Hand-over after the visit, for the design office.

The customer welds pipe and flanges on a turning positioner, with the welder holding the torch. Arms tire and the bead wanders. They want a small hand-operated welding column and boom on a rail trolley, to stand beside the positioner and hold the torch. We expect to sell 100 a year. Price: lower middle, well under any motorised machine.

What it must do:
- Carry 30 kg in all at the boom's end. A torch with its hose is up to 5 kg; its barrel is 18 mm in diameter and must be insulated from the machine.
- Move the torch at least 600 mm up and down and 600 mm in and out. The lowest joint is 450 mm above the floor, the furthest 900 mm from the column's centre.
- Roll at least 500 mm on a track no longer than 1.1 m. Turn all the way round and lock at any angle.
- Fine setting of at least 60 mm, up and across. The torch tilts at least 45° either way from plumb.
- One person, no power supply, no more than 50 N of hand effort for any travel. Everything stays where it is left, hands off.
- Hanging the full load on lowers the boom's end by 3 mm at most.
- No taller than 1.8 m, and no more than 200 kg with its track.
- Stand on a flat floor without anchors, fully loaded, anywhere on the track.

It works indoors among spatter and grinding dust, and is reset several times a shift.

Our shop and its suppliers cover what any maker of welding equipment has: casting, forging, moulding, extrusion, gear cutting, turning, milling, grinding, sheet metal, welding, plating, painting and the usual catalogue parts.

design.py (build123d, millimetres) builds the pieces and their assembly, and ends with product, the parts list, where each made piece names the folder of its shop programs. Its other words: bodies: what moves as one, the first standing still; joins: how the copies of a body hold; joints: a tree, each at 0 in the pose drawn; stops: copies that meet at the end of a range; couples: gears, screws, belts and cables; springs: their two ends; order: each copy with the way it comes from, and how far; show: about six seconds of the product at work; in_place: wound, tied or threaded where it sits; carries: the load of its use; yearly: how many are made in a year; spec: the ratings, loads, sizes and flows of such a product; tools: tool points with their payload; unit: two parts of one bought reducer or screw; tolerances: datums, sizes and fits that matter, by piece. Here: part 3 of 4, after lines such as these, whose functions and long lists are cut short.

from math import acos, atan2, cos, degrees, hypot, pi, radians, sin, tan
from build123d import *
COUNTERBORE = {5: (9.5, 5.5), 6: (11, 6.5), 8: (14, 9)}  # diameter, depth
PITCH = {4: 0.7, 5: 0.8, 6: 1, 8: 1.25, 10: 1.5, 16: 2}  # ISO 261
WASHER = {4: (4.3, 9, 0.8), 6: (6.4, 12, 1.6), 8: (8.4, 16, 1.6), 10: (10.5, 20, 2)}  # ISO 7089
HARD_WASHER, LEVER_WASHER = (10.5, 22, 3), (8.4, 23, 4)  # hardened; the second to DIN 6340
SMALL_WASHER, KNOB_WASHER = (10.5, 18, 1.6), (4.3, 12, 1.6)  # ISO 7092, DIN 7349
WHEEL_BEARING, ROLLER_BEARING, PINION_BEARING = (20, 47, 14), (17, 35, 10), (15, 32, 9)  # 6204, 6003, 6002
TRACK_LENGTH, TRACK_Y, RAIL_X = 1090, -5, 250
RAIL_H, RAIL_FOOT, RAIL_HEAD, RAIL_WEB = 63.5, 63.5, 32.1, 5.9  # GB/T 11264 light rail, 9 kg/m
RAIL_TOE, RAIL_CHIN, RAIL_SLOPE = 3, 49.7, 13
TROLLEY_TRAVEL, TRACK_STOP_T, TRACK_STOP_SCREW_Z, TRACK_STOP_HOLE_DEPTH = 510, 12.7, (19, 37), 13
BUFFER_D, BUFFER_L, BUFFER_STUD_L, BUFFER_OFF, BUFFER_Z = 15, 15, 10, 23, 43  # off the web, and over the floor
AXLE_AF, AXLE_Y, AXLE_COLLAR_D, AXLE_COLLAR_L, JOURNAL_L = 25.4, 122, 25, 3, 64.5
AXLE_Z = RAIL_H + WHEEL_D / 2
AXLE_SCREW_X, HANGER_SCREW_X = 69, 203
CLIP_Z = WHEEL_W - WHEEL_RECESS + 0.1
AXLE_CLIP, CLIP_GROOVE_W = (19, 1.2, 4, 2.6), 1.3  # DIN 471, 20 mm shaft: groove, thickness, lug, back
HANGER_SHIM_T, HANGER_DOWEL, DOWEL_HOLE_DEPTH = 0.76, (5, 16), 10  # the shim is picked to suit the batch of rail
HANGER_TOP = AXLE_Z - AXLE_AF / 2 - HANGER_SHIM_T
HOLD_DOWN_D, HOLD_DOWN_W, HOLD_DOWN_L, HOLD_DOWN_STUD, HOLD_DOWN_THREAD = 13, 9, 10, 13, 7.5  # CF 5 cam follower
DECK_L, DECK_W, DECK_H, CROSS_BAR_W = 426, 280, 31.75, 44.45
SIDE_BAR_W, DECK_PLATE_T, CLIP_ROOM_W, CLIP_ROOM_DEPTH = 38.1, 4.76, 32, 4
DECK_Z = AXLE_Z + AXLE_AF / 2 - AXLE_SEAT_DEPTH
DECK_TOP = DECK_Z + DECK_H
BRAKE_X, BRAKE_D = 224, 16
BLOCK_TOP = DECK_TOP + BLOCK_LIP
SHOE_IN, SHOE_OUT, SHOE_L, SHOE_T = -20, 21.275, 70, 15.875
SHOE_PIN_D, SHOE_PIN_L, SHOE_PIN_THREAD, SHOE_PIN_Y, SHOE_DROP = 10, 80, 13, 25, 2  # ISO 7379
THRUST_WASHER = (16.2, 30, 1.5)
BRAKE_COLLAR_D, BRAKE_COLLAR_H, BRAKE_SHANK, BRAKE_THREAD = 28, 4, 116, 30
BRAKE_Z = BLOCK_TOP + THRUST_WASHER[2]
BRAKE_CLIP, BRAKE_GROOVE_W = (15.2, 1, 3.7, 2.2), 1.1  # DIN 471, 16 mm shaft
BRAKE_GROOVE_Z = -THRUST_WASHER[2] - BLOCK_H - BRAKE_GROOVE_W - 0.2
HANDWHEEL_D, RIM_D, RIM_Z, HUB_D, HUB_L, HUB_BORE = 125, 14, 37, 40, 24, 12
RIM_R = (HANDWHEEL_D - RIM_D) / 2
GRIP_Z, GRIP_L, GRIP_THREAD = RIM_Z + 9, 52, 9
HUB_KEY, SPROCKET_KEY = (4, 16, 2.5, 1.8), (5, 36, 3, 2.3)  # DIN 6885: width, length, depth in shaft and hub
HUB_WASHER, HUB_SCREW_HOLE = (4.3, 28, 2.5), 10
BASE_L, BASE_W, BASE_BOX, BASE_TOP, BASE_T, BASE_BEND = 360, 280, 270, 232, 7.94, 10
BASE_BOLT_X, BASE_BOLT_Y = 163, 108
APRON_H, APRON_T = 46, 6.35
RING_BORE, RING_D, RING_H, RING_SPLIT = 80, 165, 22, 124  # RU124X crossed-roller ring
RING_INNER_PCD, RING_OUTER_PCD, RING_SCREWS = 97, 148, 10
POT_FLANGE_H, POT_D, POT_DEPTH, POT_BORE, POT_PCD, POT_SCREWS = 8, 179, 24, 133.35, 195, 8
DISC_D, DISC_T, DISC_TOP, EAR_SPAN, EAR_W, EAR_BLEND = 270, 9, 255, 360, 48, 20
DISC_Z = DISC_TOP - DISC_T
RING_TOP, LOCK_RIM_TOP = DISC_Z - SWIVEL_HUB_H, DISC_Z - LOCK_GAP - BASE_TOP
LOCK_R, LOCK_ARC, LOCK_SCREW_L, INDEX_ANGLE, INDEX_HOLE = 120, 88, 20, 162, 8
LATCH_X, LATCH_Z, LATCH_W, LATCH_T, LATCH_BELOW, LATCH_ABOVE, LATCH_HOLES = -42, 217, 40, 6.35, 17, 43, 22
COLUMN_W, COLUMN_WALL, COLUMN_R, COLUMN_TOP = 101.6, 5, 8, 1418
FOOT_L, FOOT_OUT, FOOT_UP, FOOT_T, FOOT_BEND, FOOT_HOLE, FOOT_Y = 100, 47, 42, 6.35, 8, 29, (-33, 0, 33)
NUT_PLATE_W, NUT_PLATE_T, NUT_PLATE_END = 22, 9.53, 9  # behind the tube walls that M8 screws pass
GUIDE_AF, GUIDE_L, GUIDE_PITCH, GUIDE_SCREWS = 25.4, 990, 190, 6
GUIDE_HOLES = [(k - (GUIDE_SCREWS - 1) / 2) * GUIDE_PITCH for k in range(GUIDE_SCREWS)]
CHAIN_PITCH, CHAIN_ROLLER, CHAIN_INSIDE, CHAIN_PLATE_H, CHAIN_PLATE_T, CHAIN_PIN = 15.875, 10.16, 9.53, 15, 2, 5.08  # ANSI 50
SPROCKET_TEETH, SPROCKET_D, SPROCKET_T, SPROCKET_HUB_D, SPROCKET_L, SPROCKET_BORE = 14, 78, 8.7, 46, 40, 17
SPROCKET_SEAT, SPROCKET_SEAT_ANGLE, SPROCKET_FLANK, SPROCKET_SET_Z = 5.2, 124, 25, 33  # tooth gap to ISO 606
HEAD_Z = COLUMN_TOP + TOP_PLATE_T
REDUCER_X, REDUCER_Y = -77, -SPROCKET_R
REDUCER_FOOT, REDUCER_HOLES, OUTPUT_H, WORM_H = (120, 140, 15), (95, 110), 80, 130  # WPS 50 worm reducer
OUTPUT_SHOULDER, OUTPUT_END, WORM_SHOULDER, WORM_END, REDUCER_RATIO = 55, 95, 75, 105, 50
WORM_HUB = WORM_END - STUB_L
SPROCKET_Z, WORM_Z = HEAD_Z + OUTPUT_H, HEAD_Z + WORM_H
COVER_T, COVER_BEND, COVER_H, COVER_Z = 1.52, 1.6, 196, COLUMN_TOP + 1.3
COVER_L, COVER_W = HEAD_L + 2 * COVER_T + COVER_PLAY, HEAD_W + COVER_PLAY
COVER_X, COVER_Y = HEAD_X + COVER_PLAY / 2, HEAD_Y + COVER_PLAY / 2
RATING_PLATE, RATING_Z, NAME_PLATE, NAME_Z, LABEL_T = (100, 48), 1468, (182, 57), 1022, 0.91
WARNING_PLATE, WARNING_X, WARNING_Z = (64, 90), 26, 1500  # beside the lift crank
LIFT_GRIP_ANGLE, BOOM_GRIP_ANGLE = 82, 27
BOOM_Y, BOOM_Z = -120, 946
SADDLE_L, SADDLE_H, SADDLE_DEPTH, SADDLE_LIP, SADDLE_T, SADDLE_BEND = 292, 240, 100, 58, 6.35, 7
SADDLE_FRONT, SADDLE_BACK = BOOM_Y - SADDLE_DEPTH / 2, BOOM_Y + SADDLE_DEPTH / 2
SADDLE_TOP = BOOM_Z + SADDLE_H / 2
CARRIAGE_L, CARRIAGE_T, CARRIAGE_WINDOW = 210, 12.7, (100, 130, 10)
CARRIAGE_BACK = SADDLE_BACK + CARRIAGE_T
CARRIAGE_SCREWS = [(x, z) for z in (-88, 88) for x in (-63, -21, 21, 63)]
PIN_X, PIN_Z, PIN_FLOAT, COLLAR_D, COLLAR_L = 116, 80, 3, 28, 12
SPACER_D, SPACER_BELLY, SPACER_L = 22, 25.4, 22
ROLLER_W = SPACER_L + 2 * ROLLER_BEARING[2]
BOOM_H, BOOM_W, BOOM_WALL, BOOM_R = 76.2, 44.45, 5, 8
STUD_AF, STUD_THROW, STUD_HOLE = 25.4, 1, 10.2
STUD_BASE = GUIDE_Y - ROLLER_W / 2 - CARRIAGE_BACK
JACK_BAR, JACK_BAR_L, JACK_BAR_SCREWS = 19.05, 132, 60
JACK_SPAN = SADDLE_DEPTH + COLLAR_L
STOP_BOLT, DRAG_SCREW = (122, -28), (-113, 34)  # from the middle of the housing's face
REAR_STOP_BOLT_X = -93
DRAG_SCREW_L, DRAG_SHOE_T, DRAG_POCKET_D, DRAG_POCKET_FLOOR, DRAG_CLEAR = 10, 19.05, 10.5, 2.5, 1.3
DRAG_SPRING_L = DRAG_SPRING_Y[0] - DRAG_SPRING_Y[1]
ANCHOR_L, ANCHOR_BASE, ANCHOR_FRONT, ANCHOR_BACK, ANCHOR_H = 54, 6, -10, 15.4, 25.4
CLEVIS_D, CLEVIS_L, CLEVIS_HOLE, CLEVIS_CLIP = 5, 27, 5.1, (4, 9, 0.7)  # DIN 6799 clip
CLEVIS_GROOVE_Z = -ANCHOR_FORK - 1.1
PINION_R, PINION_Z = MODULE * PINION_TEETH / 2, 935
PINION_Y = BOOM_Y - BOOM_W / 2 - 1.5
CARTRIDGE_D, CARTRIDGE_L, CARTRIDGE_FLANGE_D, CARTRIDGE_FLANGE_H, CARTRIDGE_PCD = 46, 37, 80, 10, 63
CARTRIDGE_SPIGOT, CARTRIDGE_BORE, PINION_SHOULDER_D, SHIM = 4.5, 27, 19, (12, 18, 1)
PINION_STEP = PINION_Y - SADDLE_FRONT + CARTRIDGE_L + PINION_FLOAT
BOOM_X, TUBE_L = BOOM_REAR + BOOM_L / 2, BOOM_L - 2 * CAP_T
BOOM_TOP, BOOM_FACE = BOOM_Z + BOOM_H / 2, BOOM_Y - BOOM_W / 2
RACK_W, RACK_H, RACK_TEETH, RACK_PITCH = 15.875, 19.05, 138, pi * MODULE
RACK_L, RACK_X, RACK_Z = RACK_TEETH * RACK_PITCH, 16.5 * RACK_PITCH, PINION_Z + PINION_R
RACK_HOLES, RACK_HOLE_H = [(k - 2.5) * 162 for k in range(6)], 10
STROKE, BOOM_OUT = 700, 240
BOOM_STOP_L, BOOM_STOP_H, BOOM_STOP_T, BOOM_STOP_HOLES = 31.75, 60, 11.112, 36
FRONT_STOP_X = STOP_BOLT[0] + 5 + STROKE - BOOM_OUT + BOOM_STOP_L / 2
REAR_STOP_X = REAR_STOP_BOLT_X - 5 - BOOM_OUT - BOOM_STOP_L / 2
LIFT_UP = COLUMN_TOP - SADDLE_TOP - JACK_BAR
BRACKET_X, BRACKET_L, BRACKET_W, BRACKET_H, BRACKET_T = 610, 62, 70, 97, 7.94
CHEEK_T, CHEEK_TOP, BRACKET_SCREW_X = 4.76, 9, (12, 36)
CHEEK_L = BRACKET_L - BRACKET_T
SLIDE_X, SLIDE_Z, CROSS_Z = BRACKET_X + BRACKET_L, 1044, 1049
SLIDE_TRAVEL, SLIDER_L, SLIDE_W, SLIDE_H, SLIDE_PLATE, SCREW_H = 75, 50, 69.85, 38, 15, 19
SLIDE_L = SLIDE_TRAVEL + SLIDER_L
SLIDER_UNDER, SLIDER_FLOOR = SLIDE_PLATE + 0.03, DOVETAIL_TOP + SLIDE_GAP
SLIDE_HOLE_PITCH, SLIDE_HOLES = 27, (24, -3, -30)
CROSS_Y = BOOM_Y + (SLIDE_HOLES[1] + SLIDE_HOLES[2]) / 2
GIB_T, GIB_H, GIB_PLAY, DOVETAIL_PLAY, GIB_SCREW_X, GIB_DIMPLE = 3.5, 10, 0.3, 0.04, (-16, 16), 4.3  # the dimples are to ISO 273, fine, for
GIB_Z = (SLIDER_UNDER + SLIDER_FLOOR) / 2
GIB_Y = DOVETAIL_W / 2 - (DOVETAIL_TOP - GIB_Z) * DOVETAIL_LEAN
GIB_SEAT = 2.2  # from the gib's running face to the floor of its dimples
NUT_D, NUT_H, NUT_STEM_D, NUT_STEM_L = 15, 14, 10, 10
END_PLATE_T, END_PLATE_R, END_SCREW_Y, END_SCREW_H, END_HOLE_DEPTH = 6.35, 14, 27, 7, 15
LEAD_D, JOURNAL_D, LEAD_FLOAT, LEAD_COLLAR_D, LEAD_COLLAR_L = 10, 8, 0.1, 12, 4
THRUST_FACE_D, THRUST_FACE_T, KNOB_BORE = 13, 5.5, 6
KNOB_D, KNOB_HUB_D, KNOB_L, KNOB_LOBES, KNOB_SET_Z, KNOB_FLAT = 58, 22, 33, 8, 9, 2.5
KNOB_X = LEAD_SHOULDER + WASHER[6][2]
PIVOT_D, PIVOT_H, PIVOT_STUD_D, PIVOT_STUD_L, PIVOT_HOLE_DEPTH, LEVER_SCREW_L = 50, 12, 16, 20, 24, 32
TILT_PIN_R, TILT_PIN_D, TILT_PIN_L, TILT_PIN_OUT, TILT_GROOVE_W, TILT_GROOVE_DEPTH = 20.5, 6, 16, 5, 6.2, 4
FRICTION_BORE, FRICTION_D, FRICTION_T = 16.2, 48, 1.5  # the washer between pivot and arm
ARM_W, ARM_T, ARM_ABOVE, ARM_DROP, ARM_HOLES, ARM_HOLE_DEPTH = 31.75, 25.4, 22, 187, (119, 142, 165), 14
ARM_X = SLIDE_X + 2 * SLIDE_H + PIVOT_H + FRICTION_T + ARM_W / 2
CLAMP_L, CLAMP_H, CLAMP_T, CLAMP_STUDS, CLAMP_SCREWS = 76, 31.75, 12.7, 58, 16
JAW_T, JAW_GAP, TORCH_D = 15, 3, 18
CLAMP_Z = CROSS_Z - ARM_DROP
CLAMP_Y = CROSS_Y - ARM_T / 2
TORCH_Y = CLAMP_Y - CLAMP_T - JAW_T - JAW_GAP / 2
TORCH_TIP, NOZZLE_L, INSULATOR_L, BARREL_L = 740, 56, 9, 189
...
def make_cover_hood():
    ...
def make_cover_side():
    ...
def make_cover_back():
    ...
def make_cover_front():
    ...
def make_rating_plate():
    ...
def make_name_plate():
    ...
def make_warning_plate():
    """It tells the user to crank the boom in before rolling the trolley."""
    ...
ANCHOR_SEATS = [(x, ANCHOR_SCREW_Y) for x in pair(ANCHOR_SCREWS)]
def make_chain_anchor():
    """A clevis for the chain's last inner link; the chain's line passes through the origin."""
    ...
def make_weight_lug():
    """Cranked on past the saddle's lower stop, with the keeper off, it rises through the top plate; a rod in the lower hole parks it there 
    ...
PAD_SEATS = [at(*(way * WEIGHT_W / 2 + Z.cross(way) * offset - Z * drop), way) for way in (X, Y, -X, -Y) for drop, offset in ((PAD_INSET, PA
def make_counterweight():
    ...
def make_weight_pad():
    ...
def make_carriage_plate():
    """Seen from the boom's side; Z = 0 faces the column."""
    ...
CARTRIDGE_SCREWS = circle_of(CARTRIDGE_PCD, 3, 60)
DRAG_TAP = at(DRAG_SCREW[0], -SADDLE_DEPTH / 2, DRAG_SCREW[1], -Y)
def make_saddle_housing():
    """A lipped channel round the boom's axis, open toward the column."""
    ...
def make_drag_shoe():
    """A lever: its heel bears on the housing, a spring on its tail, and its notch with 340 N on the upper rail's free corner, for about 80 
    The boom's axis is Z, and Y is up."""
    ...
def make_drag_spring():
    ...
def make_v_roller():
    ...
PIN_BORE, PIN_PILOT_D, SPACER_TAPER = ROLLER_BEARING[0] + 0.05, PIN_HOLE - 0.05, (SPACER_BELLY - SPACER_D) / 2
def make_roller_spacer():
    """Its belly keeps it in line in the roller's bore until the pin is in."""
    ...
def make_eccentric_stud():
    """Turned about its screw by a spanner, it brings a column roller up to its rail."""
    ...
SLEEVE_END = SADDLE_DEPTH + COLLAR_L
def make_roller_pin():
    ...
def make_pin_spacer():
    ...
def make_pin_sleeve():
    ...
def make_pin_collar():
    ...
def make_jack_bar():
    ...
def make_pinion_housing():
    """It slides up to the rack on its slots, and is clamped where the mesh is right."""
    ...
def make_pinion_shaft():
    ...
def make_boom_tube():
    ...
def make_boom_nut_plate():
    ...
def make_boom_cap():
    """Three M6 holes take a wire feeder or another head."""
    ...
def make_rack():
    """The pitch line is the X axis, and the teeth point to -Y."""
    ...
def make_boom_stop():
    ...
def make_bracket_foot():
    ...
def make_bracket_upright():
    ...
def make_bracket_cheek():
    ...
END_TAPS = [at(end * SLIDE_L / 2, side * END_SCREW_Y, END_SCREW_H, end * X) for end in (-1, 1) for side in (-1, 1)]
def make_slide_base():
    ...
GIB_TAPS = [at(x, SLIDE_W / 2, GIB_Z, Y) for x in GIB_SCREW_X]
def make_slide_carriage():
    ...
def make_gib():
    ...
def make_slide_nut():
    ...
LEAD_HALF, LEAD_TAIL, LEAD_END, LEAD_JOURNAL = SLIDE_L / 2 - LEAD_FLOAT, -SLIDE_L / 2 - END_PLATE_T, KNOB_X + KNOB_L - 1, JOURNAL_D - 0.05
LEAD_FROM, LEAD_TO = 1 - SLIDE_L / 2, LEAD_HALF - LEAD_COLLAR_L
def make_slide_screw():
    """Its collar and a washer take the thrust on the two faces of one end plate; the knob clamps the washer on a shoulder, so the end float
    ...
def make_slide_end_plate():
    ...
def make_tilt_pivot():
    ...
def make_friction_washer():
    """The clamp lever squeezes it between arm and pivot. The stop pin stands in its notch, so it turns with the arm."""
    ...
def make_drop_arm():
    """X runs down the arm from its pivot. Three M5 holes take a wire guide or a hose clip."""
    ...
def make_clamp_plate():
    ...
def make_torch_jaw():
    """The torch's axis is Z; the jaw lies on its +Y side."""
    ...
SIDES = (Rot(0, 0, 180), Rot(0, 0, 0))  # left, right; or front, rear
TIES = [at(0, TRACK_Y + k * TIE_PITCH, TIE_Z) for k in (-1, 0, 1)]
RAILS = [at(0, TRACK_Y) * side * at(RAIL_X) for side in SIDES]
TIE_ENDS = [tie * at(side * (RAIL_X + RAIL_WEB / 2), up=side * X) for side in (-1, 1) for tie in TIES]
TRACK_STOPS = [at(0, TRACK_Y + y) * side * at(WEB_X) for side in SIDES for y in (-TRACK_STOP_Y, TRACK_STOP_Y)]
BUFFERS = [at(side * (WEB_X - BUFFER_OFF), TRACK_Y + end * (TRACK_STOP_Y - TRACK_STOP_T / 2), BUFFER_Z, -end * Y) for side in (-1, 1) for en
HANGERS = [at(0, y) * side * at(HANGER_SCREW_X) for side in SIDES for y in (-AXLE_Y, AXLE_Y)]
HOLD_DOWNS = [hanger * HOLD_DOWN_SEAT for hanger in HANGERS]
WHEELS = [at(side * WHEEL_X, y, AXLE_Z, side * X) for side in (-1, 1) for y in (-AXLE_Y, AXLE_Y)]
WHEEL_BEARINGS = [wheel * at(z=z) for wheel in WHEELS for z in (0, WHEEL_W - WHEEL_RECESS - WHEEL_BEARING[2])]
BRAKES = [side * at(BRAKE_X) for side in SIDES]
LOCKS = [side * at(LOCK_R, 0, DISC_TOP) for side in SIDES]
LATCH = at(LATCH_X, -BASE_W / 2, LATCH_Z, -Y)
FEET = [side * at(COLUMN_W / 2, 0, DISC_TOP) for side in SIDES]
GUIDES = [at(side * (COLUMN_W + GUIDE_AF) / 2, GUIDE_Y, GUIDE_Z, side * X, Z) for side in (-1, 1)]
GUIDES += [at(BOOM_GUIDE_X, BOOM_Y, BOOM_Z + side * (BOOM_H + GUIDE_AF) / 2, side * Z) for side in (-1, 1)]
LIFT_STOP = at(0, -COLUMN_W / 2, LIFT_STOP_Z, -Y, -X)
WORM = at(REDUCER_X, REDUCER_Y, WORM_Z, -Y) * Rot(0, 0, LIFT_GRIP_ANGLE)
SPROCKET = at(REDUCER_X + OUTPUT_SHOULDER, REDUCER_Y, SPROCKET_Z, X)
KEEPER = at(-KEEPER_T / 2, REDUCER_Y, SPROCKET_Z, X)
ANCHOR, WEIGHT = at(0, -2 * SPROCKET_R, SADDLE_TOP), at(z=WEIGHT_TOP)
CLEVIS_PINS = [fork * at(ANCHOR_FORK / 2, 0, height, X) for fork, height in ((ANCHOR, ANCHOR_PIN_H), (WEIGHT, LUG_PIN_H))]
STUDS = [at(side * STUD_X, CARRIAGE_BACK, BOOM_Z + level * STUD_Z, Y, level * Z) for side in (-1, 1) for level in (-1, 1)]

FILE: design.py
PINS = [at(side * PIN_X, SADDLE_FRONT, BOOM_Z + level * PIN_Z, Y) for level in (-1, 1) for side in (-1, 1)]
COLLARS = [pin * at(up=-Z) for pin in PINS]
ROLLERS = [stud * at(z=STUD_BASE + ROLLER_W / 2) for stud in STUDS] + [pin * at(z=SADDLE_DEPTH / 2) for pin in PINS]
ROLLER_BEARINGS = [roller * at(z=z) for roller in ROLLERS for z in (-ROLLER_W / 2, SPACER_L / 2)]
JACKS = [(x, BOOM_Y + y, BOOM_Z + PIN_Z + d / 2) for x in (-PIN_X, PIN_X) for y, d in zip(pair(JACK_SPAN), (COLLAR_D, PIN_PILOT_D))]
FRONT_STOP, REAR_STOP = at(STOP_BOLT[0], SADDLE_FRONT, BOOM_Z + STOP_BOLT[1], -Y), at(REAR_STOP_BOLT_X, CARRIAGE_BACK, BOOM_Z, Y)
DRAG = at(0, BOOM_Y, BOOM_Z) * DRAG_TAP
DRAG_SPRING = DRAG * at(z=-DRAG_SCREW_L - DRAG_SPRING_L)
CARTRIDGE = at(0, SADDLE_FRONT, PINION_Z, -Y)
PINION_BEARINGS = [CARTRIDGE * at(z=z) for z in (-CARTRIDGE_SPIGOT, CARTRIDGE_L - PINION_BEARING[2])]
PINION = at(0, PINION_Y, PINION_Z, -Y) * Rot(0, 0, BOOM_GRIP_ANGLE)
BRAKE_SCREWS = [brake * at(z=BRAKE_Z) * Rot(0, 0, turn) for brake, turn in zip(BRAKES, (20, 15))]
HANDWHEELS = [*[screw * at(z=BRAKE_COLLAR_H) for screw in BRAKE_SCREWS], WORM * at(z=WORM_HUB), PINION * at(z=PINION_STEP + SHIM[2])]
GRIPS = [wheel * at(RIM_R, 0, GRIP_Z) for wheel in HANDWHEELS[2:]]
RACK = at(RACK_X, BOOM_FACE, RACK_Z, -Y)
BOOM_STOPS = [at(x, BOOM_Y + side * (BOOM_W / 2 + BOOM_STOP_T), BOOM_Z, side * Y, Z) for x, side in ((FRONT_STOP_X, -1), (REAR_STOP_X, 1))]
SLIDES = [at(SLIDE_X, BOOM_Y, SLIDE_Z, X, Z), at(SLIDE_X + SLIDE_H, CROSS_Y, CROSS_Z, X, -Y)]
SLIDERS = [SLIDES[0] * at(CROSS_Z - SLIDE_Z), SLIDES[1]]
LEAD_SCREWS = [slide * at(0, 0, SCREW_H, X, Z) for slide in SLIDES]
KNOBS = [screw * at(z=KNOB_X) for screw in LEAD_SCREWS]
CLAMP = at(ARM_X, CLAMP_Y - CLAMP_T, CLAMP_Z, -Y)
JAW_FACE = 2 * JAW_T + JAW_GAP


def copies(piece, places):
    return [place * piece for place in places]


if __name__ == "__main__":
    assembly = Compound(children=[
        *copies(make_track_rail(), RAILS),  # Track rail
        *copies(make_track_tie(), TIES),  # Track tie
        *copies(make_washer(*SMALL_WASHER), TIE_ENDS),  # Tie washer
        *copies(make_cap_screw(10, 20), [end * at(z=SMALL_WASHER[2]) for end in TIE_ENDS]),  # Tie bolt
        *copies(make_track_stop(), TRACK_STOPS),  # Track stop
        *copies(make_sunk_screw(6, 16), [stop * tap * at(z=RAIL_WEB) for stop in TRACK_STOPS for tap in TRACK_STOP_TAPS]),  # Track stop screw
        *copies(make_buffer(), BUFFERS),  # Buffer

        *copies(make_deck_cross_bar(), [side * at(0, AXLE_Y, DECK_TOP) for side in SIDES]),  # Deck cross bar
        *copies(make_deck_side_bar(), [side * at((DECK_L - SIDE_BAR_W) / 2, 0, DECK_Z + DECK_H / 2, Z, Y) for side in SIDES]),  # Deck side bar
        at(z=DECK_TOP - DECK_PLATE_T) * make_deck_plate(),  # Deck plate-1
        *copies(make_brake_block(), [brake * at(z=BLOCK_TOP) for brake in BRAKES]),  # Brake block
        *copies(make_axle(), [at(0, y) * side * at(0, 0, AXLE_Z, X) for side in SIDES for y in (-AXLE_Y, AXLE_Y)]),  # Axle
        *copies(make_cap_screw(8, 40), [at(x, y, DECK_TOP - COUNTERBORE[8][1]) for y in (-AXLE_Y, AXLE_Y) for x in pair(2 * AXLE_SCREW_X)]),  # Axle screw
        *copies(make_hanger(), HANGERS),  # Hanger
        *copies(make_hanger_shim(), [hanger * at(z=HANGER_TOP) for hanger in HANGERS]),  # Hanger shim
        *copies(make_dowel(*HANGER_DOWEL), [hanger * HANGER_DOWEL_HOLE * at(z=-HANGER_DOWEL[1] / 2) for hanger in HANGERS]),  # Hanger dowel
        *copies(make_cap_screw(8, 60), [hanger * at(z=DECK_TOP - COUNTERBORE[8][1]) for hanger in HANGERS]),  # Hanger screw
        *copies(make_hold_down_stud(), HOLD_DOWNS),  # Hold-down stud
        *copies(make_hold_down_roller(), HOLD_DOWNS),  # Hold-down roller
        *copies(make_wheel(), WHEELS),  # Wheel
        *copies(make_outer_ring(*WHEEL_BEARING), WHEEL_BEARINGS),  # Wheel bearing outer ring
        *copies(make_inner_ring(*WHEEL_BEARING), WHEEL_BEARINGS),  # Wheel bearing inner ring
        *copies(make_circlip(*AXLE_CLIP), [wheel * at(z=CLIP_Z) for wheel in WHEELS]),  # Axle circlip
        *copies(make_washer(*THRUST_WASHER), [brake * at(z=BLOCK_TOP) for brake in BRAKES]),  # Thrust washer
        *copies(make_brake_screw(), BRAKE_SCREWS),  # Brake screw
        *copies(make_circlip(*BRAKE_CLIP), [screw * at(z=BRAKE_GROOVE_Z) for screw in BRAKE_SCREWS]),  # Brake circlip
        *copies(make_brake_shoe(), [brake * at(z=RAIL_CHIN) for brake in BRAKES]),  # Brake shoe
        *copies(make_shoulder_screw(), [brake * at(0, SHOE_PIN_Y, RAIL_CHIN) for brake in BRAKES]),  # Shoe guide pin
        *copies(make_handwheel(), HANDWHEELS[:2]),  # Brake handwheel
        *copies(make_handwheel(crank=True), HANDWHEELS[2:]),  # Crank handwheel
        *copies(make_grip_spindle(), GRIPS),  # Grip spindle
        *copies(make_crank_grip(), GRIPS),  # Crank grip
        *copies(make_key(HUB_KEY), [wheel * key_seat(HUB_KEY, HUB_BORE, HUB_L / 2) for wheel in HANDWHEELS]),  # Handwheel key
        *copies(make_washer(*HUB_WASHER), [wheel * at(z=HUB_L) for wheel in HANDWHEELS]),  # Handwheel washer
        *copies(make_cap_screw(4, 10), [wheel * at(z=HUB_L + HUB_WASHER[2]) for wheel in HANDWHEELS]),  # Handwheel screw

        at(z=DECK_TOP) * make_base(),  # Base-1
        at(0, APRON_T - BASE_W / 2, BASE_TOP - BASE_T, -Y) * make_front_apron(),  # Front apron-1
        at(0, BASE_W / 2, BASE_TOP - BASE_T, -Y) * make_rear_apron(),  # Rear apron-1

        *copies(make_washer(*WASHER[10]), [at(x, y, DECK_TOP + BASE_T) for x in pair(2 * BASE_BOLT_X) for y in pair(2 * BASE_BOLT_Y)]),  # Base washer
        *copies(make_cap_screw(10, 30), [at(x, y, DECK_TOP + BASE_T + WASHER[10][2]) for x in pair(2 * BASE_BOLT_X) for y in pair(2 * BASE_BOLT_Y)]),  # Base screw
        LATCH * make_swivel_stop(),  # Swivel stop-1
        LATCH * at(z=-APRON_T - LATCH_T) * make_nut_strip(),  # Nut strip-1
        *copies(make_cap_screw(6, 20), [LATCH * at(x, 0, LATCH_T) for x in pair(LATCH_HOLES)]),  # Swivel stop screw
        at(z=BASE_TOP) * make_bearing_pot(),  # Bearing pot-1
        *copies(make_sunk_screw(6, 16), [at(x, y, BASE_TOP + POT_FLANGE_H) for x, y in circle_of(POT_PCD, POT_SCREWS)]),  # Pot screw
        at(z=RING_TOP - RING_H) * make_swivel_outer_ring(),  # Swivel bearing outer ring-1
        at(z=RING_TOP - RING_H) * make_swivel_inner_ring(),  # Swivel bearing inner ring-1
        *copies(make_cap_screw(5, 25), [at(x, y, RING_TOP - COUNTERBORE[5][1]) for x, y in circle_of(RING_OUTER_PCD, RING_SCREWS)]),  # Swivel bearing screw
        at(z=RING_TOP) * make_swivel_hub(),  # Swivel hub-1
        at(z=DISC_Z) * make_swivel_disc(),  # Swivel disc-1
        *copies(make_sunk_screw(5, 20), [at(x, y, DISC_TOP) for x, y in circle_of(RING_INNER_PCD, RING_SCREWS)]),  # Disc screw
        *copies(make_washer(*WASHER[8]), LOCKS),  # Lock washer
        *copies(make_cap_screw(8, LOCK_SCREW_L), [lock * at(z=WASHER[8][2]) for lock in LOCKS]),  # Lock screw

        at(z=DISC_TOP) * make_column(),  # Column-1
        at(z=COLUMN_TOP) * make_top_plate(),  # Top plate-1
        *copies(make_foot_angle(), FEET),  # Foot angle
        *copies(make_foot_nut_plate(), [foot * at(-COLUMN_WALL, 0, FOOT_HOLE, -X) for foot in FEET]),  # Foot nut plate
        *copies(make_cap_screw(8, 20), [foot * hole for foot in FEET for hole in FOOT_SIDE_HOLES]),  # Column screw
        *copies(make_washer(*WASHER[8]), [foot * hole for foot in FEET for hole in FOOT_DOWN_HOLES]),  # Foot washer
        *copies(make_cap_screw(8, 16), [foot * hole * at(z=WASHER[8][2]) for foot in FEET for hole in FOOT_DOWN_HOLES]),  # Foot screw
        *copies(make_guide_rail(), GUIDES),  # Guide rail
        *copies(make_cap_screw(5, 25), [guide * at(x, 0, GUIDE_AF / 2 - COUNTERBORE[5][1]) for guide in GUIDES for x in GUIDE_HOLES]),  # Guide rail screw
        LIFT_STOP * make_lift_stop(),  # Lift stop-1
        *copies(make_cap_screw(5, 10), [LIFT_STOP * seat for seat in LIFT_STOP_SEATS]),  # Lift stop screw

        at(REDUCER_X, REDUCER_Y, HEAD_Z) * make_reducer_case(),  # Reducer case-1
        WORM * make_reducer_worm(),  # Reducer worm-1
        WORM * at(z=WORM_SHOULDER) * make_washer(*SHIM[:2], WORM_HUB - WORM_SHOULDER),  # Worm spacer-1
        at(REDUCER_X, REDUCER_Y, SPROCKET_Z, X) * make_reducer_wheel(),  # Reducer wheel-1
        *copies(make_washer(*HARD_WASHER), [at(x, y, HEAD_Z + REDUCER_FOOT[2]) for x, y in REDUCER_BOLTS]),  # Reducer washer
        *copies(make_cap_screw(10, 30), [at(x, y, HEAD_Z + REDUCER_FOOT[2] + HARD_WASHER[2]) for x, y in REDUCER_BOLTS]),  # Reducer screw
        SPROCKET * make_sprocket(),  # Sprocket-1
        SPROCKET * key_seat(SPROCKET_KEY, SPROCKET_BORE, SPROCKET_L / 2) * make_key(SPROCKET_KEY),  # Sprocket key-1
        SPROCKET * at(0, SPROCKET_BORE / 2 + 12, SPROCKET_SET_Z, Y) * make_set_screw(6, 12),  # Sprocket set screw-1
        at(0, REDUCER_Y, SPROCKET_Z, X) * make_chain(),  # Lift chain-1
        KEEPER * make_chain_keeper(),  # Chain keeper-1
        *copies(make_cap_screw(6, 20), [KEEPER * seat for seat in KEEPER_SEATS]),  # Keeper screw
        ANCHOR * make_chain_anchor(),  # Chain anchor-1
        *copies(make_sunk_screw(5, 16), [ANCHOR * at(x, y, ANCHOR_BASE) for x, y in ANCHOR_SEATS]),  # Anchor screw
        *copies(make_clevis_pin(), CLEVIS_PINS),  # Clevis pin
        *copies(make_e_clip(*CLEVIS_CLIP), [pin * at(z=CLEVIS_GROOVE_Z) for pin in CLEVIS_PINS]),  # Clevis clip
        WEIGHT * make_counterweight(),  # Counterweight-1
        WEIGHT * make_weight_lug(),  # Weight lug-1
        *copies(make_weight_pad(), [WEIGHT * seat for seat in PAD_SEATS]),  # Weight pad
        at(COVER_X, COVER_Y, COVER_Z, Z, -X) * make_cover_hood(),  # Cover hood-1
        at(COVER_X + COVER_L / 2 - COVER_T, COVER_Y, COVER_Z, X) * make_cover_side(),  # Cover side-1
        at(COVER_X, COVER_Y - COVER_W / 2, COVER_Z, -Y) * make_cover_front(),  # Cover front-1
        at(COVER_X, COVER_Y + COVER_W / 2 + COVER_T, COVER_Z, -Y) * make_cover_back(),  # Cover back-1
        *copies(make_cap_screw(4, 6), [at(z=COLUMN_TOP) * tap * at(z=COVER_T) for tap in COVER_TAPS]),  # Cover screw
        at(COVER_X - COVER_L / 2, COVER_Y, RATING_Z, -X) * make_rating_plate(),  # Rating plate-1
        at(WARNING_X, COVER_Y - COVER_W / 2 - COVER_T, WARNING_Z, -Y) * make_warning_plate(),  # Warning plate-1

        at(0, CARRIAGE_BACK, BOOM_Z, -Y) * make_carriage_plate(),  # Carriage plate-1
        at(0, BOOM_Y, BOOM_Z) * make_saddle_housing(),  # Saddle housing-1
        *copies(make_sunk_screw(6, 20), [at(x, CARRIAGE_BACK, BOOM_Z + z, Y) for x, z in CARRIAGE_SCREWS]),  # Carriage screw
        at(0, SADDLE_FRONT, NAME_Z, -Y) * make_name_plate(),  # Name plate-1
        *copies(make_v_roller(), ROLLERS),  # V roller
        *copies(make_outer_ring(*ROLLER_BEARING), ROLLER_BEARINGS),  # Roller bearing outer ring
        *copies(make_inner_ring(*ROLLER_BEARING), ROLLER_BEARINGS),  # Roller bearing inner ring
        *copies(make_roller_spacer(), [roller * at(z=-SPACER_L / 2) for roller in ROLLERS]),  # Roller spacer
        *copies(make_eccentric_stud(), STUDS),  # Eccentric stud
        *copies(make_washer(*HARD_WASHER), [stud * at(STUD_THROW, 0, STUD_BASE + ROLLER_W) for stud in STUDS]),  # Stud washer
        *copies(make_cap_screw(10, 75), [stud * at(STUD_THROW, 0, STUD_BASE + ROLLER_W + HARD_WASHER[2]) for stud in STUDS]),  # Stud screw
        *copies(make_roller_pin(), PINS),  # Roller pin
        *copies(make_pin_spacer(), PINS),  # Pin spacer
        *copies(make_pin_sleeve(), PINS),  # Pin sleeve
        *copies(make_hex_bolt(6, 16), [pin * at(z=SLEEVE_END) for pin in PINS]),  # Pin bolt
        *copies(make_pin_collar(), COLLARS),  # Pin collar
        *copies(make_hex_bolt(5, 35), [collar * at(-COLLAR_D / 2, 0, COLLAR_L / 2, -X) for collar in COLLARS]),  # Collar bolt
        *copies(make_nut(5), [collar * at(COLLAR_D / 2, 0, COLLAR_L / 2, X) for collar in COLLARS]),  # Collar nut
        *copies(make_jack_bar(), [at(x, BOOM_Y, SADDLE_TOP + JACK_BAR, Z, Y) for x in (-PIN_X, PIN_X)]),  # Jack bar
        *copies(make_cap_screw(6, 20), [at(x, BOOM_Y + y, SADDLE_TOP + JACK_BAR - COUNTERBORE[6][1]) for x in (-PIN_X, PIN_X) for y in pair(JACK_BAR_SCREWS)]),  # Jack bar screw
        *copies(make_hex_bolt(8, 60), [at(x, y, z + 60) for x, y, z in JACKS]),  # Jack screw
        *copies(make_nut(8), [at(x, y, SADDLE_TOP + JACK_BAR) for x, y, z in JACKS]),  # Jack nut
        FRONT_STOP * make_hex_bolt(10, 25),  # Front stop bolt-1
        REAR_STOP * make_hex_bolt(10, 35),  # Rear stop bolt-1
        *copies(make_nut(10), [FRONT_STOP * at(z=-SADDLE_T, up=-Z), REAR_STOP * at(z=-CARRIAGE_T, up=-Z)]),  # Stop nut
        at(DRAG_SCREW[0] - DRAG_SHOE_T / 2, BOOM_Y, BOOM_Z, X) * make_drag_shoe(),  # Drag shoe-1
        DRAG_SPRING * make_drag_spring(),  # Drag spring-1
        DRAG * make_hex_bolt(10, DRAG_SCREW_L),  # Drag screw-1
        CARTRIDGE * make_pinion_housing(),  # Pinion housing-1
        *copies(make_cap_screw(6, 10), [CARTRIDGE * at(x, y, CARTRIDGE_FLANGE_H - COUNTERBORE[6][1]) for x, y in CARTRIDGE_SCREWS]),  # Pinion housing screw
        *copies(make_outer_ring(*PINION_BEARING), PINION_BEARINGS),  # Pinion bearing outer ring
        *copies(make_inner_ring(*PINION_BEARING), PINION_BEARINGS),  # Pinion bearing inner ring
        PINION * make_pinion_shaft(),  # Pinion shaft-1
        PINION * at(z=PINION_STEP) * make_washer(*SHIM),  # Pinion shim-1

        at(BOOM_X, BOOM_Y, BOOM_Z) * make_boom_tube(),  # Boom tube-1
        *copies(make_boom_cap(), [at(BOOM_X + side * TUBE_L / 2, BOOM_Y, BOOM_Z, side * X) for side in (-1, 1)]),  # Boom cap
        at(BRACKET_X, BOOM_Y, BOOM_TOP - BOOM_WALL - NUT_PLATE_T) * make_boom_nut_plate(),  # Boom nut plate-1
        RACK * make_rack(),  # Rack-1
        *copies(make_cap_screw(5, 16), [RACK * at(x, RACK_HOLE_H, RACK_W - COUNTERBORE[5][1]) for x in RACK_HOLES]),  # Rack screw
        *copies(make_boom_stop(), BOOM_STOPS),  # Boom stop
        *copies(make_cap_screw(5, 12), [stop * at(x, 0, -COUNTERBORE[5][1]) for stop in BOOM_STOPS for x in pair(BOOM_STOP_HOLES)]),  # Boom stop screw
        at(BRACKET_X, BOOM_Y, BOOM_TOP) * make_bracket_foot(),  # Bracket foot-1
        at(BRACKET_X + CHEEK_L, BOOM_Y, BOOM_TOP, X, Z) * make_bracket_upright(),  # Bracket upright-1
        *copies(make_bracket_cheek(), [at(BRACKET_X, BOOM_Y + y, BOOM_TOP, -Y) for y in (CHEEK_T - BRACKET_W / 2, BRACKET_W / 2)]),  # Bracket cheek
        *copies(make_cap_screw(8, 25), [at(BRACKET_X + x, BOOM_Y, BOOM_TOP + BRACKET_T) for x in BRACKET_SCREW_X]),  # Bracket screw

        *copies(make_slide_base(), SLIDES),  # Slide base
        *copies(make_slide_carriage(), SLIDERS),  # Slide carriage
        *copies(make_cap_screw(6, 16), [SLIDES[0] * at(x, 0, -BRACKET_T, -Z) for x in SLIDE_HOLES]
                + [slider * at(0, y, SLIDER_FLOOR + COUNTERBORE[6][1], -Z) for slider in SLIDERS for y in pair(SLIDE_HOLE_PITCH)]),  # Slide fixing screw
        *copies(make_gib(), [slider * at(0, GIB_Y, GIB_Z) for slider in SLIDERS]),  # Gib
        *copies(make_set_screw(4, 16), [slider * at(x, GIB_Y + GIB_SEAT + 16, GIB_Z, Y) for slider in SLIDERS for x in GIB_SCREW_X]),  # Gib screw
        *copies(make_nut(4), [slider * tap for slider in SLIDERS for tap in GIB_TAPS]),  # Gib lock nut
        *copies(make_slide_nut(), [slider * at(z=SLIDER_FLOOR) for slider in SLIDERS]),  # Slide nut
        *copies(make_slide_screw(), LEAD_SCREWS),  # Slide screw
        *copies(make_slide_end_plate(), [slide * at(x, up=X) for slide in SLIDES for x in (LEAD_TAIL, SLIDE_L / 2)]),  # Slide end plate
        *copies(make_cap_screw(5, 16), [slide * tap * at(z=END_PLATE_T) for slide in SLIDES for tap in END_TAPS]),  # End plate screw
        *copies(make_washer(*WASHER[6]), [knob * at(up=-Z) for knob in KNOBS]),  # Knob shim
        *copies(make_knob(), KNOBS),  # Slide knob
        *copies(make_set_screw(4, 8), [knob * at(KNOB_FLAT + 8, 0, KNOB_SET_Z, X) for knob in KNOBS]),  # Knob set screw
        *copies(make_washer(*KNOB_WASHER), [knob * at(z=KNOB_L) for knob in KNOBS]),  # Knob washer
        *copies(make_cap_screw(4, 10), [knob * at(z=KNOB_L + KNOB_WASHER[2]) for knob in KNOBS]),  # Knob screw
        SLIDERS[1] * at(z=SLIDE_H) * make_tilt_pivot(),  # Tilt pivot-1
        at(ARM_X - ARM_W / 2 - FRICTION_T, CROSS_Y, CROSS_Z, X, -Z) * make_friction_washer(),  # Friction washer-1
        at(ARM_X, CROSS_Y, CROSS_Z, X, -Z) * make_drop_arm(),  # Drop arm-1
        at(ARM_X - ARM_W / 2 - TILT_PIN_OUT, CROSS_Y, CROSS_Z - TILT_PIN_R, X) * make_dowel(TILT_PIN_D, TILT_PIN_L),  # Tilt stop pin-1
        at(ARM_X + ARM_W / 2, CROSS_Y, CROSS_Z, X) * make_washer(*LEVER_WASHER),  # Lever washer-1
        at(ARM_X + ARM_W / 2 + LEVER_WASHER[2], CROSS_Y, CROSS_Z, X) * make_clamp_lever(),  # Clamp lever-1
        CLAMP * make_clamp_plate(),  # Clamp plate-1
        *copies(make_cap_screw(6, 20), [CLAMP * at(x, 0, -COUNTERBORE[6][1]) for x in pair(CLAMP_SCREWS)]),  # Clamp plate screw
        *copies(make_stud(6, 75), [CLAMP * at(x, 0, 75 - CLAMP_T) for x in pair(CLAMP_STUDS)]),  # Clamp stud
        *copies(make_torch_jaw(), [at(ARM_X, TORCH_Y, CLAMP_Z) * side for side in SIDES[::-1]]),  # Torch jaw
        *copies(make_washer(*WASHER[6]), [CLAMP * at(x, 0, JAW_FACE) for x in pair(CLAMP_STUDS)]),  # Clamp washer
        *copies(make_wing_nut(), [CLAMP * at(x, 0, JAW_FACE + WASHER[6][2]) for x in pair(CLAMP_STUDS)]),  # Wing nut
        at(ARM_X, TORCH_Y, TORCH_TIP + NOZZLE_L + INSULATOR_L) * make_torch_barrel(),  # Torch barrel-1
        at(ARM_X, TORCH_Y, TORCH_TIP + NOZZLE_L) * make_washer(12, 21, INSULATOR_L),  # Torch insulator-1
        at(ARM_X, TORCH_Y, TORCH_TIP) * make_torch_nozzle(),  # Torch nozzle-1
    ])


# ================================================================ product
S235, C45, ALLOY, DC01, FREE_CUTTING = "mild steel S235", "steel C45", "alloy steel 42CrMo4", "steel DC01", "free-cutting steel 11SMnPb30"
SPRING_STEEL, AL6061, AL5052, BRASS, ACETAL = "spring steel", "aluminium 6061-T6", "aluminium 5052-H32", "brass C360", "acetal (POM)"
LINING = "phenolic laminate"  # the woven friction grade that lines clutches and brakes
RED, BLACK_PAINT, BLACKENED, ZINC, CHROME, ANODISED, CREAM = "#dc1f1f paint", "#1c1d1f paint", "blackened steel", "zinc steel", "chrome", "aluminium", "#f0ead6 plastic"


def made(material, finish, *names, **more):
    return {name: {"folder": name.lower().replace(" ", "_"), "material": material, "finish": finish, **more} for name in names}


def standard(finish, sizes):
    return {name: {"bought": size, "finish": finish} for name, size in sizes.items()}


def unit(name, finish, material, grams, *threads, **more):
    return {"bought": name, "finish": finish, "material": material, "grams": grams, **({"threads": threads} if threads else {}), **more}


def thread(d, start, end, male=False):
    return {"male": male, "d": d, "pitch": PITCH[d], "from": start, "to": end}


def each(name, first, last=None):
    """Copies first to last of a piece; with one number, that many from the first."""
    return [f"{name}-{k}" for k in (range(first, last + 1) if last else range(1, first + 1))]


def one(k, *names):
    return [f"{name}-{k}" for name in names]


def put(what, way=None, travel=60):
    return {"put": [what] if isinstance(what, str) else what, **({"from": way, "travel": travel} if way else {})}


def group(name, steps, way, travel):
    return [{"group": name, "steps": steps}, put("@" + name, way, travel)]


def axis_of(place):
    return Vector([round(v, 6) for v in Plane(place).z_dir])


def hinge(name, on, moves, place, **more):
    return {"name": name, "type": "hinge", "on": on, "moves": moves, "at": place.position, "axis": axis_of(place), **more}


def slide(name, on, moves, place, low, high, **more):
    return {"name": name, "type": "slide", "on": on, "moves": moves, "at": place.position, "axis": axis_of(place), "range": [low, high], **more}


def screw_joint(name, on, moves, place, size, length):
    return {**hinge(name, on, moves, place), "type": "screw", "pitch": PITCH[size], "range": [0, 360 * length / PITCH[size]], "comes_out": True}


def bearing(kind, k):
    return one(k, f"{kind} bearing outer ring", f"{kind} bearing inner ring")


def handwheel_copies(k):
    wheel = one(k, "Brake handwheel") if k < 3 else one(k - 2, "Crank handwheel")
    return wheel + one(k, "Handwheel washer", "Handwheel screw", "Handwheel key")


def fit_handwheel(k):
    place = HANDWHEELS[k - 1]
    *parts, key = handwheel_copies(k)
    grip = [one(k - 2, "Grip spindle", "Crank grip")] if k > 2 else []
    return [put(key, Plane(place).x_dir, 10), *[put(part, axis_of(place), 40) for part in parts + grip]]


def fit_hanger(k):
    steps = [put(f"Hanger-{k}"), put(one(k, "Hold-down stud", "Hold-down roller"), axis_of(HOLD_DOWNS[k - 1]), 20), put(f"Hanger dowel-{k}", Z, 20), put(f"Hanger shim-{k}", Z, 20)]
    return [*group(f"hanger {k}", steps, -Z, 30), put(f"Hanger screw-{k}", Z, 70)]


def fit_track_stop(k):
    outward = Plane(TRACK_STOPS[k - 1]).x_dir
    steps = [put(f"Track stop-{k}"), put(f"Buffer-{k}", axis_of(BUFFERS[k - 1]), 20)]
    return [*group(f"track stop {k}", steps, -outward, 40), put(each("Track stop screw", 2 * k - 1, 2 * k), outward, 40)]


def fit_wheel(k):
    way = axis_of(WHEELS[k - 1])
    steps = [put(f"Wheel-{k}"), put(bearing("Wheel", 2 * k - 1), -way, 30), put(bearing("Wheel", 2 * k), way, 30)]
    return [*group(f"wheel {k}", steps, way, 80), put(f"Axle circlip-{k}", way, 15)]


def fit_roller(k, way, travel):
    axis = axis_of(ROLLERS[k - 1])
    steps = [put(f"V roller-{k}"), put(bearing("Roller", 2 * k - 1), -axis, 20), put(f"Roller spacer-{k}", axis, 50), put(bearing("Roller", 2 * k), axis, 20)]
    return group(f"roller {k}", steps, way, travel)


def fit_boom_roller(k):
    way = X if k % 2 == 0 else -X
    pin = [put(f"Roller pin-{k}"), put(f"Pin collar-{k}", -Y, 20), put(f"Collar bolt-{k}", -X, 40), put(f"Collar nut-{k}", X, 12)]
    return [put(f"Pin spacer-{k}", Y, 10), *fit_roller(k + 4, way, 70), *group(f"pin {k}", pin, -Y, 120), put(f"Pin sleeve-{k}", Y, 50), put(f"Pin bolt-{k}", Y, 20)]


def close_slide(k):
    """Gib, screw, end plates and knob, once the carriage is on its dovetail."""
    along, across = Plane(SLIDES[k - 1]).x_dir, Plane(SLIDES[k - 1]).y_dir
    return [put(f"Gib-{k}", along, 100), put(each("Gib screw", 2 * k - 1, 2 * k), across, 20), put(each("Gib lock nut", 2 * k - 1, 2 * k), across, 20),
            put(f"Slide screw-{k}", along, 150), put(f"Slide end plate-{2 * k - 1}", -along, 20), put(each("End plate screw", 4 * k - 3, 4 * k - 2), -along, 25),
            put(f"Slide end plate-{2 * k}", along), put(each("End plate screw", 4 * k - 1, 4 * k), along, 25),
            put(f"Knob shim-{k}", along), put(f"Slide knob-{k}", along), put(f"Knob set screw-{k}", X, 20), put(f"Knob washer-{k}", along, 15), put(f"Knob screw-{k}", along, 20)]


def steps_for(fit, numbers):
    return [step for k in numbers for step in fit(k)]


PAYLOAD, TORCH_LOAD = 30, 5  # kg in all at the end of the boom; of this, a torch with its hose in the jaws
TROLLEY_RANGE = [TRACK_Y + y for y in pair(TROLLEY_TRAVEL)]
LOCK_OUT = 360 * LOCK_SCREW_L / PITCH[8]
LIFT_RANGE, BOOM_RANGE = (LIFT_UP - STROKE, LIFT_UP), (BOOM_OUT - STROKE, BOOM_OUT)
RISE_RANGE, CROSS_RANGE = [v - (CROSS_Z - SLIDE_Z) for v in pair(SLIDE_TRAVEL)], pair(SLIDE_TRAVEL)
TILT_RANGE = [-90, 90]
LIFT_PER_DEGREE, BOOM_PER_DEGREE = SPROCKET_TEETH * CHAIN_PITCH / 360, radians(PINION_R)
REDUCER, SWIVEL_BEARING, TORCH = "worm gear reducer WPS 50, 50:1, self-locking", "crossed roller bearing RU124X UU, 80 x 165 x 22", "straight MIG machine torch, 18 mm barrel"
CAM_FOLLOWER, GRIP = "sealed cam follower CF 5, 13 x 9, hexagon socket", "revolving tapered grip M6 x 52"

product = {
    "name": "BS-106M welding column and boom on a rail trolley",
    "yearly": 100,
    "pieces": {
        **made(S235, RED, "Deck cross bar", "Deck side bar", "Deck plate", "Brake block", "Base", "Front apron", "Rear apron", "Column", "Top plate", "Foot angle",
               "Bearing pot", "Carriage plate", "Saddle housing", "Pinion housing", "Boom tube", "Boom cap", "Boom nut plate", "Bracket foot", "Bracket upright", "Bracket cheek"),
        **made(S235, BLACKENED, "Track tie", "Track stop", "Hanger", "Swivel stop", "Nut strip", "Swivel hub", "Foot nut plate", "Lift stop",
               "Chain keeper", "Counterweight", "Weight lug", "Jack bar", "Boom stop"),
        **made(DC01, BLACKENED, "Hanger shim"),
        **made(SPRING_STEEL, "steel", "Drag spring"),
        **made(C45, BLACKENED, "Axle", "Wheel", "Chain anchor", "Eccentric stud", "Roller pin", "Pinion shaft", "Rack"),
        **made(ALLOY, BLACKENED, "Brake screw", threads=[thread(BRAKE_D, [0, 0, BRAKE_THREAD - BRAKE_SHANK], [0, 0, -BRAKE_SHANK], male=True)]),
        **made(C45, BLACKENED, "Brake shoe", threads=[thread(BRAKE_D, [0, 0, 0], [0, 0, -SHOE_T])]),
        **made(ALLOY, BLACKENED, "V roller", "Sprocket"),  # all 42CrMo4 is quenched and tempered bar
        **made(FREE_CUTTING, BLACKENED, "Roller spacer", "Pin spacer", "Pin sleeve", "Pin collar"),
        **made(FREE_CUTTING, BLACKENED, "Slide screw", threads=[thread(LEAD_D, [0, 0, LEAD_TO - 2 * PITCH[LEAD_D]], [0, 0, LEAD_FROM], male=True)]),
        **made(FREE_CUTTING, ZINC, "Tilt pivot"),
        **made(C45, CHROME, "Guide rail"),
        **made(S235, CHROME, "Swivel disc"),
        **made(DC01, BLACK_PAINT, "Cover hood", "Cover side", "Cover front", "Cover back"),
        **made(AL5052, ANODISED, "Rating plate"),
        **made(AL5052, "#70727a paint", "Name plate"),
        **made(AL5052, "#f5c400 paint", "Warning plate"),
        **made(AL6061, ANODISED, "Slide base", "Slide carriage", "Slide end plate", "Drop arm"),
        **made(S235, BLACKENED, "Clamp plate", threads=[thread(6, [x, 0, 0], [x, 0, -CLAMP_T]) for x in pair(CLAMP_STUDS)]),
        **made(BRASS, "brass", "Gib"),
        **made(BRASS, "brass", "Slide nut", threads=[thread(LEAD_D, [-NUT_D / 2, 0, SCREW_H - SLIDER_FLOOR], [NUT_D / 2, 0, SCREW_H - SLIDER_FLOOR])]),
        **made(ACETAL, CREAM, "Weight pad", "Torch jaw"),
        **made(ACETAL, "black plastic", "Drag shoe"),
        **made(LINING, "black plastic", "Friction washer"),

        **standard(BLACKENED, {  # cap screws are of class 12.9, countersunk screws and hexagon bolts of 10.9
            "Track stop screw": "ISO10642 M6x16", "Axle screw": "ISO4762 M8x40", "Hanger screw": "ISO4762 M8x60", "Hanger dowel": "ISO2338 5x16",
            "Keeper screw": "ISO4762 M6x20", "Pin bolt": "ISO4017 M6x16", "Handwheel screw": "ISO4762 M4x10", "Base screw": "ISO4762 M10x30",
            "Swivel stop screw": "ISO4762 M6x20", "Pot screw": "ISO10642 M6x16", "Swivel bearing screw": "ISO4762 M5x25", "Disc screw": "ISO10642 M5x20",
            "Lock screw": "ISO4762 M8x20", "Foot screw": "ISO4762 M8x16", "Guide rail screw": "ISO4762 M5x25", "Lift stop screw": "ISO4762 M5x10",
            "Reducer screw": "ISO4762 M10x30", "Sprocket set screw": "ISO4026 M6x12", "Anchor screw": "ISO10642 M5x16", "Clevis clip": "DIN6799 4",
            "Cover screw": "ISO4762 M4x6", "Carriage screw": "ISO10642 M6x20", "Stud screw": "ISO4762 M10x75", "Jack bar screw": "ISO4762 M6x20",
            "Rack screw": "ISO4762 M5x16", "Boom stop screw": "ISO4762 M5x12", "Bracket screw": "ISO4762 M8x25",
            "Slide fixing screw": "ISO4762 M6x16", "Gib screw": "ISO4026 M4x16", "End plate screw": "ISO4762 M5x16", "Knob set screw": "ISO4026 M4x8",
            "Knob screw": "ISO4762 M4x10", "Clamp plate screw": "ISO4762 M6x20", "Clamp stud": "ROD M6x75", "Column screw": "ISO4762 M8x20",
            "Tilt stop pin": "ISO2338 6x16", "Foot washer": "ISO7089 M8"}),
        **standard(ZINC, {
            "Tie bolt": "ISO4762 M10x20", "Base washer": "ISO7089 M10", "Lock washer": "ISO7089 M8", "Stop nut": "ISO4032 M10",
            "Collar bolt": "ISO4017 M5x35", "Collar nut": "ISO4032 M5", "Jack screw": "ISO4017 M8x60", "Jack nut": "ISO4032 M8", "Front stop bolt": "ISO4017 M10x25",
            "Rear stop bolt": "ISO4017 M10x35", "Gib lock nut": "ISO4032 M4", "Clamp washer": "ISO7089 M6", "Wing nut": "DIN315 M6",
            "Pinion housing screw": "ISO4762 M6x10", "Drag screw": "ISO4017 M10x10", "Knob shim": "ISO7089 M6"}),
        # The ball bearings are sealed (2RS); only their rings are drawn
        **standard("steel", {f"{kind} bearing {ring} ring": f"BEARING {number}" for kind, number in (("Wheel", 6204), ("Roller", 6003), ("Pinion", 6002)) for ring in ("outer", "inner")}),
        "Track rail": unit("light rail 9 kg/m, GB/T 11264, 1.09 m section, cut, drilled and painted to order", BLACK_PAINT, "steel", 9700),
        "Shoe guide pin": unit("shoulder screw ISO 7379 10 x 80, M8", BLACKENED, "steel", 65, thread(8, [0, 0, 0], [0, 0, -SHOE_PIN_THREAD], male=True)),
        "Tie washer": unit("small washer ISO 7092 M10", ZINC, "steel", 2),
        "Buffer": unit("polyurethane buffer 15 x 15, 90 Shore A, with M5 stud", "black rubber", "rubber", 6, thread(5, [0, 0, 0], [0, 0, -BUFFER_STUD_L], male=True)),
        "Hold-down stud": unit(CAM_FOLLOWER, BLACKENED, "steel", 5, thread(5, [0, 0, HOLD_DOWN_THREAD - HOLD_DOWN_STUD], [0, 0, -HOLD_DOWN_STUD], male=True)),
        "Hold-down roller": unit(CAM_FOLLOWER, BLACKENED, "steel", 5),
        "Axle circlip": unit("circlip DIN 471 20 x 1.2, yellow zinc plated", "brass", "spring steel", 1.5),
        "Brake circlip": unit("circlip DIN 471 16 x 1", BLACKENED, "spring steel", 1),
        "Thrust washer": unit("bronze thrust washer 16 x 30 x 1.5", "bronze", "bronze", 7),
        "Brake handwheel": unit("dished three-spoke handwheel 125, bore 12 H7 with keyway", CHROME, "cast iron", 700),
        "Crank handwheel": unit("dished three-spoke handwheel 125, bore 12 H7 with keyway, tapped for a grip", CHROME, "cast iron", 700, thread(6, [RIM_R, 0, GRIP_Z], [RIM_R, 0, GRIP_Z - 12])),
        "Grip spindle": unit(GRIP, ZINC, "steel", 15, thread(6, [0, 0, 0], [0, 0, -GRIP_THREAD], male=True)),
        "Crank grip": unit(GRIP, "black plastic", "bakelite", 10),
        "Handwheel key": unit("parallel key DIN 6885 A 4 x 4 x 16", "steel", "steel", 2),
        "Sprocket key": unit("parallel key DIN 6885 A 5 x 5 x 36", "steel", "steel", 7),
        "Handwheel washer": unit("shaft end washer 4.3 x 28 x 2.5", ZINC, "steel", 12),
        **{name: unit("hardened thick washer 10.5 x 22 x 3", BLACKENED, "steel", 7) for name in ("Stud washer", "Reducer washer")},
        "Clevis pin": unit("hardened clevis pin 5 x 27, grooved for a clip", "steel", "steel", 5),
        "Worm spacer": unit("spacer sleeve 12 x 18 x 6.5", "steel", "steel", 7),
        "Knob washer": unit("thick washer DIN 7349 4.3 x 12 x 1.6", ZINC, "steel", 1.2),
        "Lever washer": unit("hardened washer DIN 6340 8.4 x 23 x 4", ZINC, "steel", 11),
        "Pinion shim": unit("shim ring DIN 988 12 x 18 x 1", "steel", "steel", 1),
        "Swivel bearing outer ring": unit(SWIVEL_BEARING, "steel", "steel", 1500),
        "Swivel bearing inner ring": unit(SWIVEL_BEARING, "steel", "steel", 1100, *[thread(5, [x, y, RING_H], [x, y, 0]) for x, y in circle_of(RING_INNER_PCD, RING_SCREWS)]),
        "Reducer case": unit(REDUCER, "#a9a882 paint", "cast iron", 5500),
        "Reducer worm": unit(REDUCER, "steel", "steel", 400, thread(4, [0, 0, WORM_END], [0, 0, WORM_END - HUB_SCREW_HOLE])),
        "Reducer wheel": unit(REDUCER, "bronze", "bronze", 1100),
        "Lift chain": unit("roller chain ANSI 50, 63 links", BLACKENED, "steel", 1020),
        "Slide knob": unit("scalloped hand knob 58, bore 6", CHROME, "aluminium", 85, thread(4, [KNOB_HUB_D / 2, 0, KNOB_SET_Z], [KNOB_BORE / 2, 0, KNOB_SET_Z])),
        "Clamp lever": unit("adjustable clamp lever M8 x 32", "black paint", "zinc", 75, thread(8, [0, 0, 0], [0, 0, -LEVER_SCREW_L], male=True)),
        "Torch barrel": unit(TORCH, "brass", "brass", 300, prop=True),
        "Torch insulator": unit(TORCH, "black plastic", "bakelite", 3, prop=True),
        "Torch nozzle": unit(TORCH, CHROME, "copper", 45, prop=True),
    },
    "bodies": {
        "track": each("Track rail", 2) + each("Track tie", 3) + each("Tie washer", 6) + each("Tie bolt", 6) + each("Track stop", 4) + each("Track stop screw", 8) + each("Buffer", 4),
        "trolley": each("Deck cross bar", 2) + each("Deck side bar", 2) + each("Brake block", 2) + each("Axle", 4) + each("Axle screw", 4) + each("Wheel bearing inner ring", 8)
        + each("Hanger", 4) + each("Hanger shim", 4) + each("Hanger dowel", 4) + each("Hanger screw", 4) + each("Hold-down stud", 4)
        + each("Axle circlip", 4) + each("Thrust washer", 2) + each("Base washer", 4) + each("Base screw", 4)
        + each("Pot screw", POT_SCREWS) + each("Swivel bearing screw", RING_SCREWS)
        + one(1, "Deck plate", "Base", "Front apron", "Rear apron", "Bearing pot", "Swivel bearing outer ring"),
        "column": each("Disc screw", RING_SCREWS) + each("Foot angle", 2) + each("Foot nut plate", 2) + each("Keeper screw", 2)
        + each("Column screw", 6) + each("Foot washer", 6) + each("Foot screw", 6)
        + each("Guide rail", 2) + each("Guide rail screw", 12) + each("Lift stop screw", 2) + each("Reducer washer", 4) + each("Reducer screw", 4) + each("Cover screw", 4)
        + one(1, "Swivel bearing inner ring", "Swivel hub", "Swivel disc", "Column", "Top plate", "Lift stop", "Reducer case", "Cover hood", "Cover side", "Cover front", "Cover back",
              "Rating plate", "Warning plate", "Chain keeper", "Lift chain"),
        "saddle": each("Carriage screw", 8) + each("Roller bearing inner ring", 16) + each("Roller spacer", 8) + each("Eccentric stud", 4) + each("Stud washer", 4) + each("Stud screw", 4)
        + each("Roller pin", 4) + each("Pin collar", 4) + each("Collar bolt", 4) + each("Collar nut", 4) + each("Jack bar", 2) + each("Jack bar screw", 4) + each("Jack screw", 4)
        + each("Jack nut", 4) + each("Pinion housing screw", 3) + each("Pinion bearing outer ring", 2) + each("Anchor screw", 2) + each("Stop nut", 2)
        + each("Pin spacer", 4) + each("Pin sleeve", 4) + each("Pin bolt", 4) + one(1, "Drag shoe", "Drag spring", "Drag screw")
        + one(1, "Carriage plate", "Saddle housing", "Name plate", "Front stop bolt", "Rear stop bolt", "Pinion housing", "Chain anchor", "Clevis pin", "Clevis clip"),
        "boom": each("Boom cap", 2) + each("Guide rail", 3, 4) + each("Guide rail screw", 13, 24) + each("Rack screw", 6) + each("Boom stop", 2) + each("Boom stop screw", 4)
        + each("Bracket cheek", 2) + each("Bracket screw", 2) + each("Slide fixing screw", 3) + each("Slide end plate", 2) + each("End plate screw", 4)
        + one(1, "Boom tube", "Boom nut plate", "Rack", "Bracket foot", "Bracket upright", "Slide base"),
        "upright slide": one(1, "Slide carriage", "Gib", "Slide nut") + one(2, "Slide base") + each("Gib screw", 2) + each("Gib lock nut", 2)
        + each("Slide fixing screw", 4, 5) + each("Slide end plate", 3, 4) + each("End plate screw", 5, 8),
        "cross slide": one(2, "Slide carriage", "Gib", "Slide nut") + each("Gib screw", 3, 4) + each("Gib lock nut", 3, 4) + each("Slide fixing screw", 6, 7)
        + one(1, "Tilt pivot", "Lever washer", "Clamp lever"),
        "torch holder": one(1, "Drop arm", "Tilt stop pin", "Friction washer", "Clamp plate", "Torch barrel", "Torch insulator", "Torch nozzle") + each("Clamp plate screw", 2) + each("Clamp stud", 2)
        + each("Torch jaw", 2) + each("Clamp washer", 2) + each("Wing nut", 2),
        "counterweight": one(1, "Counterweight", "Weight lug") + one(2, "Clevis pin", "Clevis clip") + each("Weight pad", 8),
        "sprocket": one(1, "Reducer wheel", "Sprocket", "Sprocket key", "Sprocket set screw"),
        "lift handwheel": one(1, "Reducer worm", "Worm spacer", "Grip spindle") + handwheel_copies(3),
        "boom handwheel": one(1, "Pinion shaft", "Pinion shim") + each("Pinion bearing inner ring", 2) + one(2, "Grip spindle") + handwheel_copies(4),
        "swivel stop": one(1, "Swivel stop", "Nut strip") + each("Swivel stop screw", 2),
        **{f"knob {k}": one(k, "Slide screw", "Knob shim", "Slide knob", "Knob set screw", "Knob washer", "Knob screw") for k in (1, 2)},
        **{f"grip {k}": one(k, "Crank grip") for k in (1, 2)},
        **{f"lock {k}": one(k, "Lock screw", "Lock washer") for k in (1, 2)},
        **{f"hold-down {k}": one(k, "Hold-down roller") for k in range(1, 5)},
        **{f"brake {k}": one(k, "Brake screw", "Brake circlip") + handwheel_copies(k) for k in (1, 2)},
        **{f"shoe {k}": one(k, "Brake shoe", "Shoe guide pin") for k in (1, 2)},
        **{f"wheel {k}": one(k, "Wheel") + each("Wheel bearing outer ring", 2 * k - 1, 2 * k) for k in range(1, 5)},
        **{f"roller {k}": one(k, "V roller") + each("Roller bearing outer ring", 2 * k - 1, 2 * k) for k in range(1, 9)},
    },
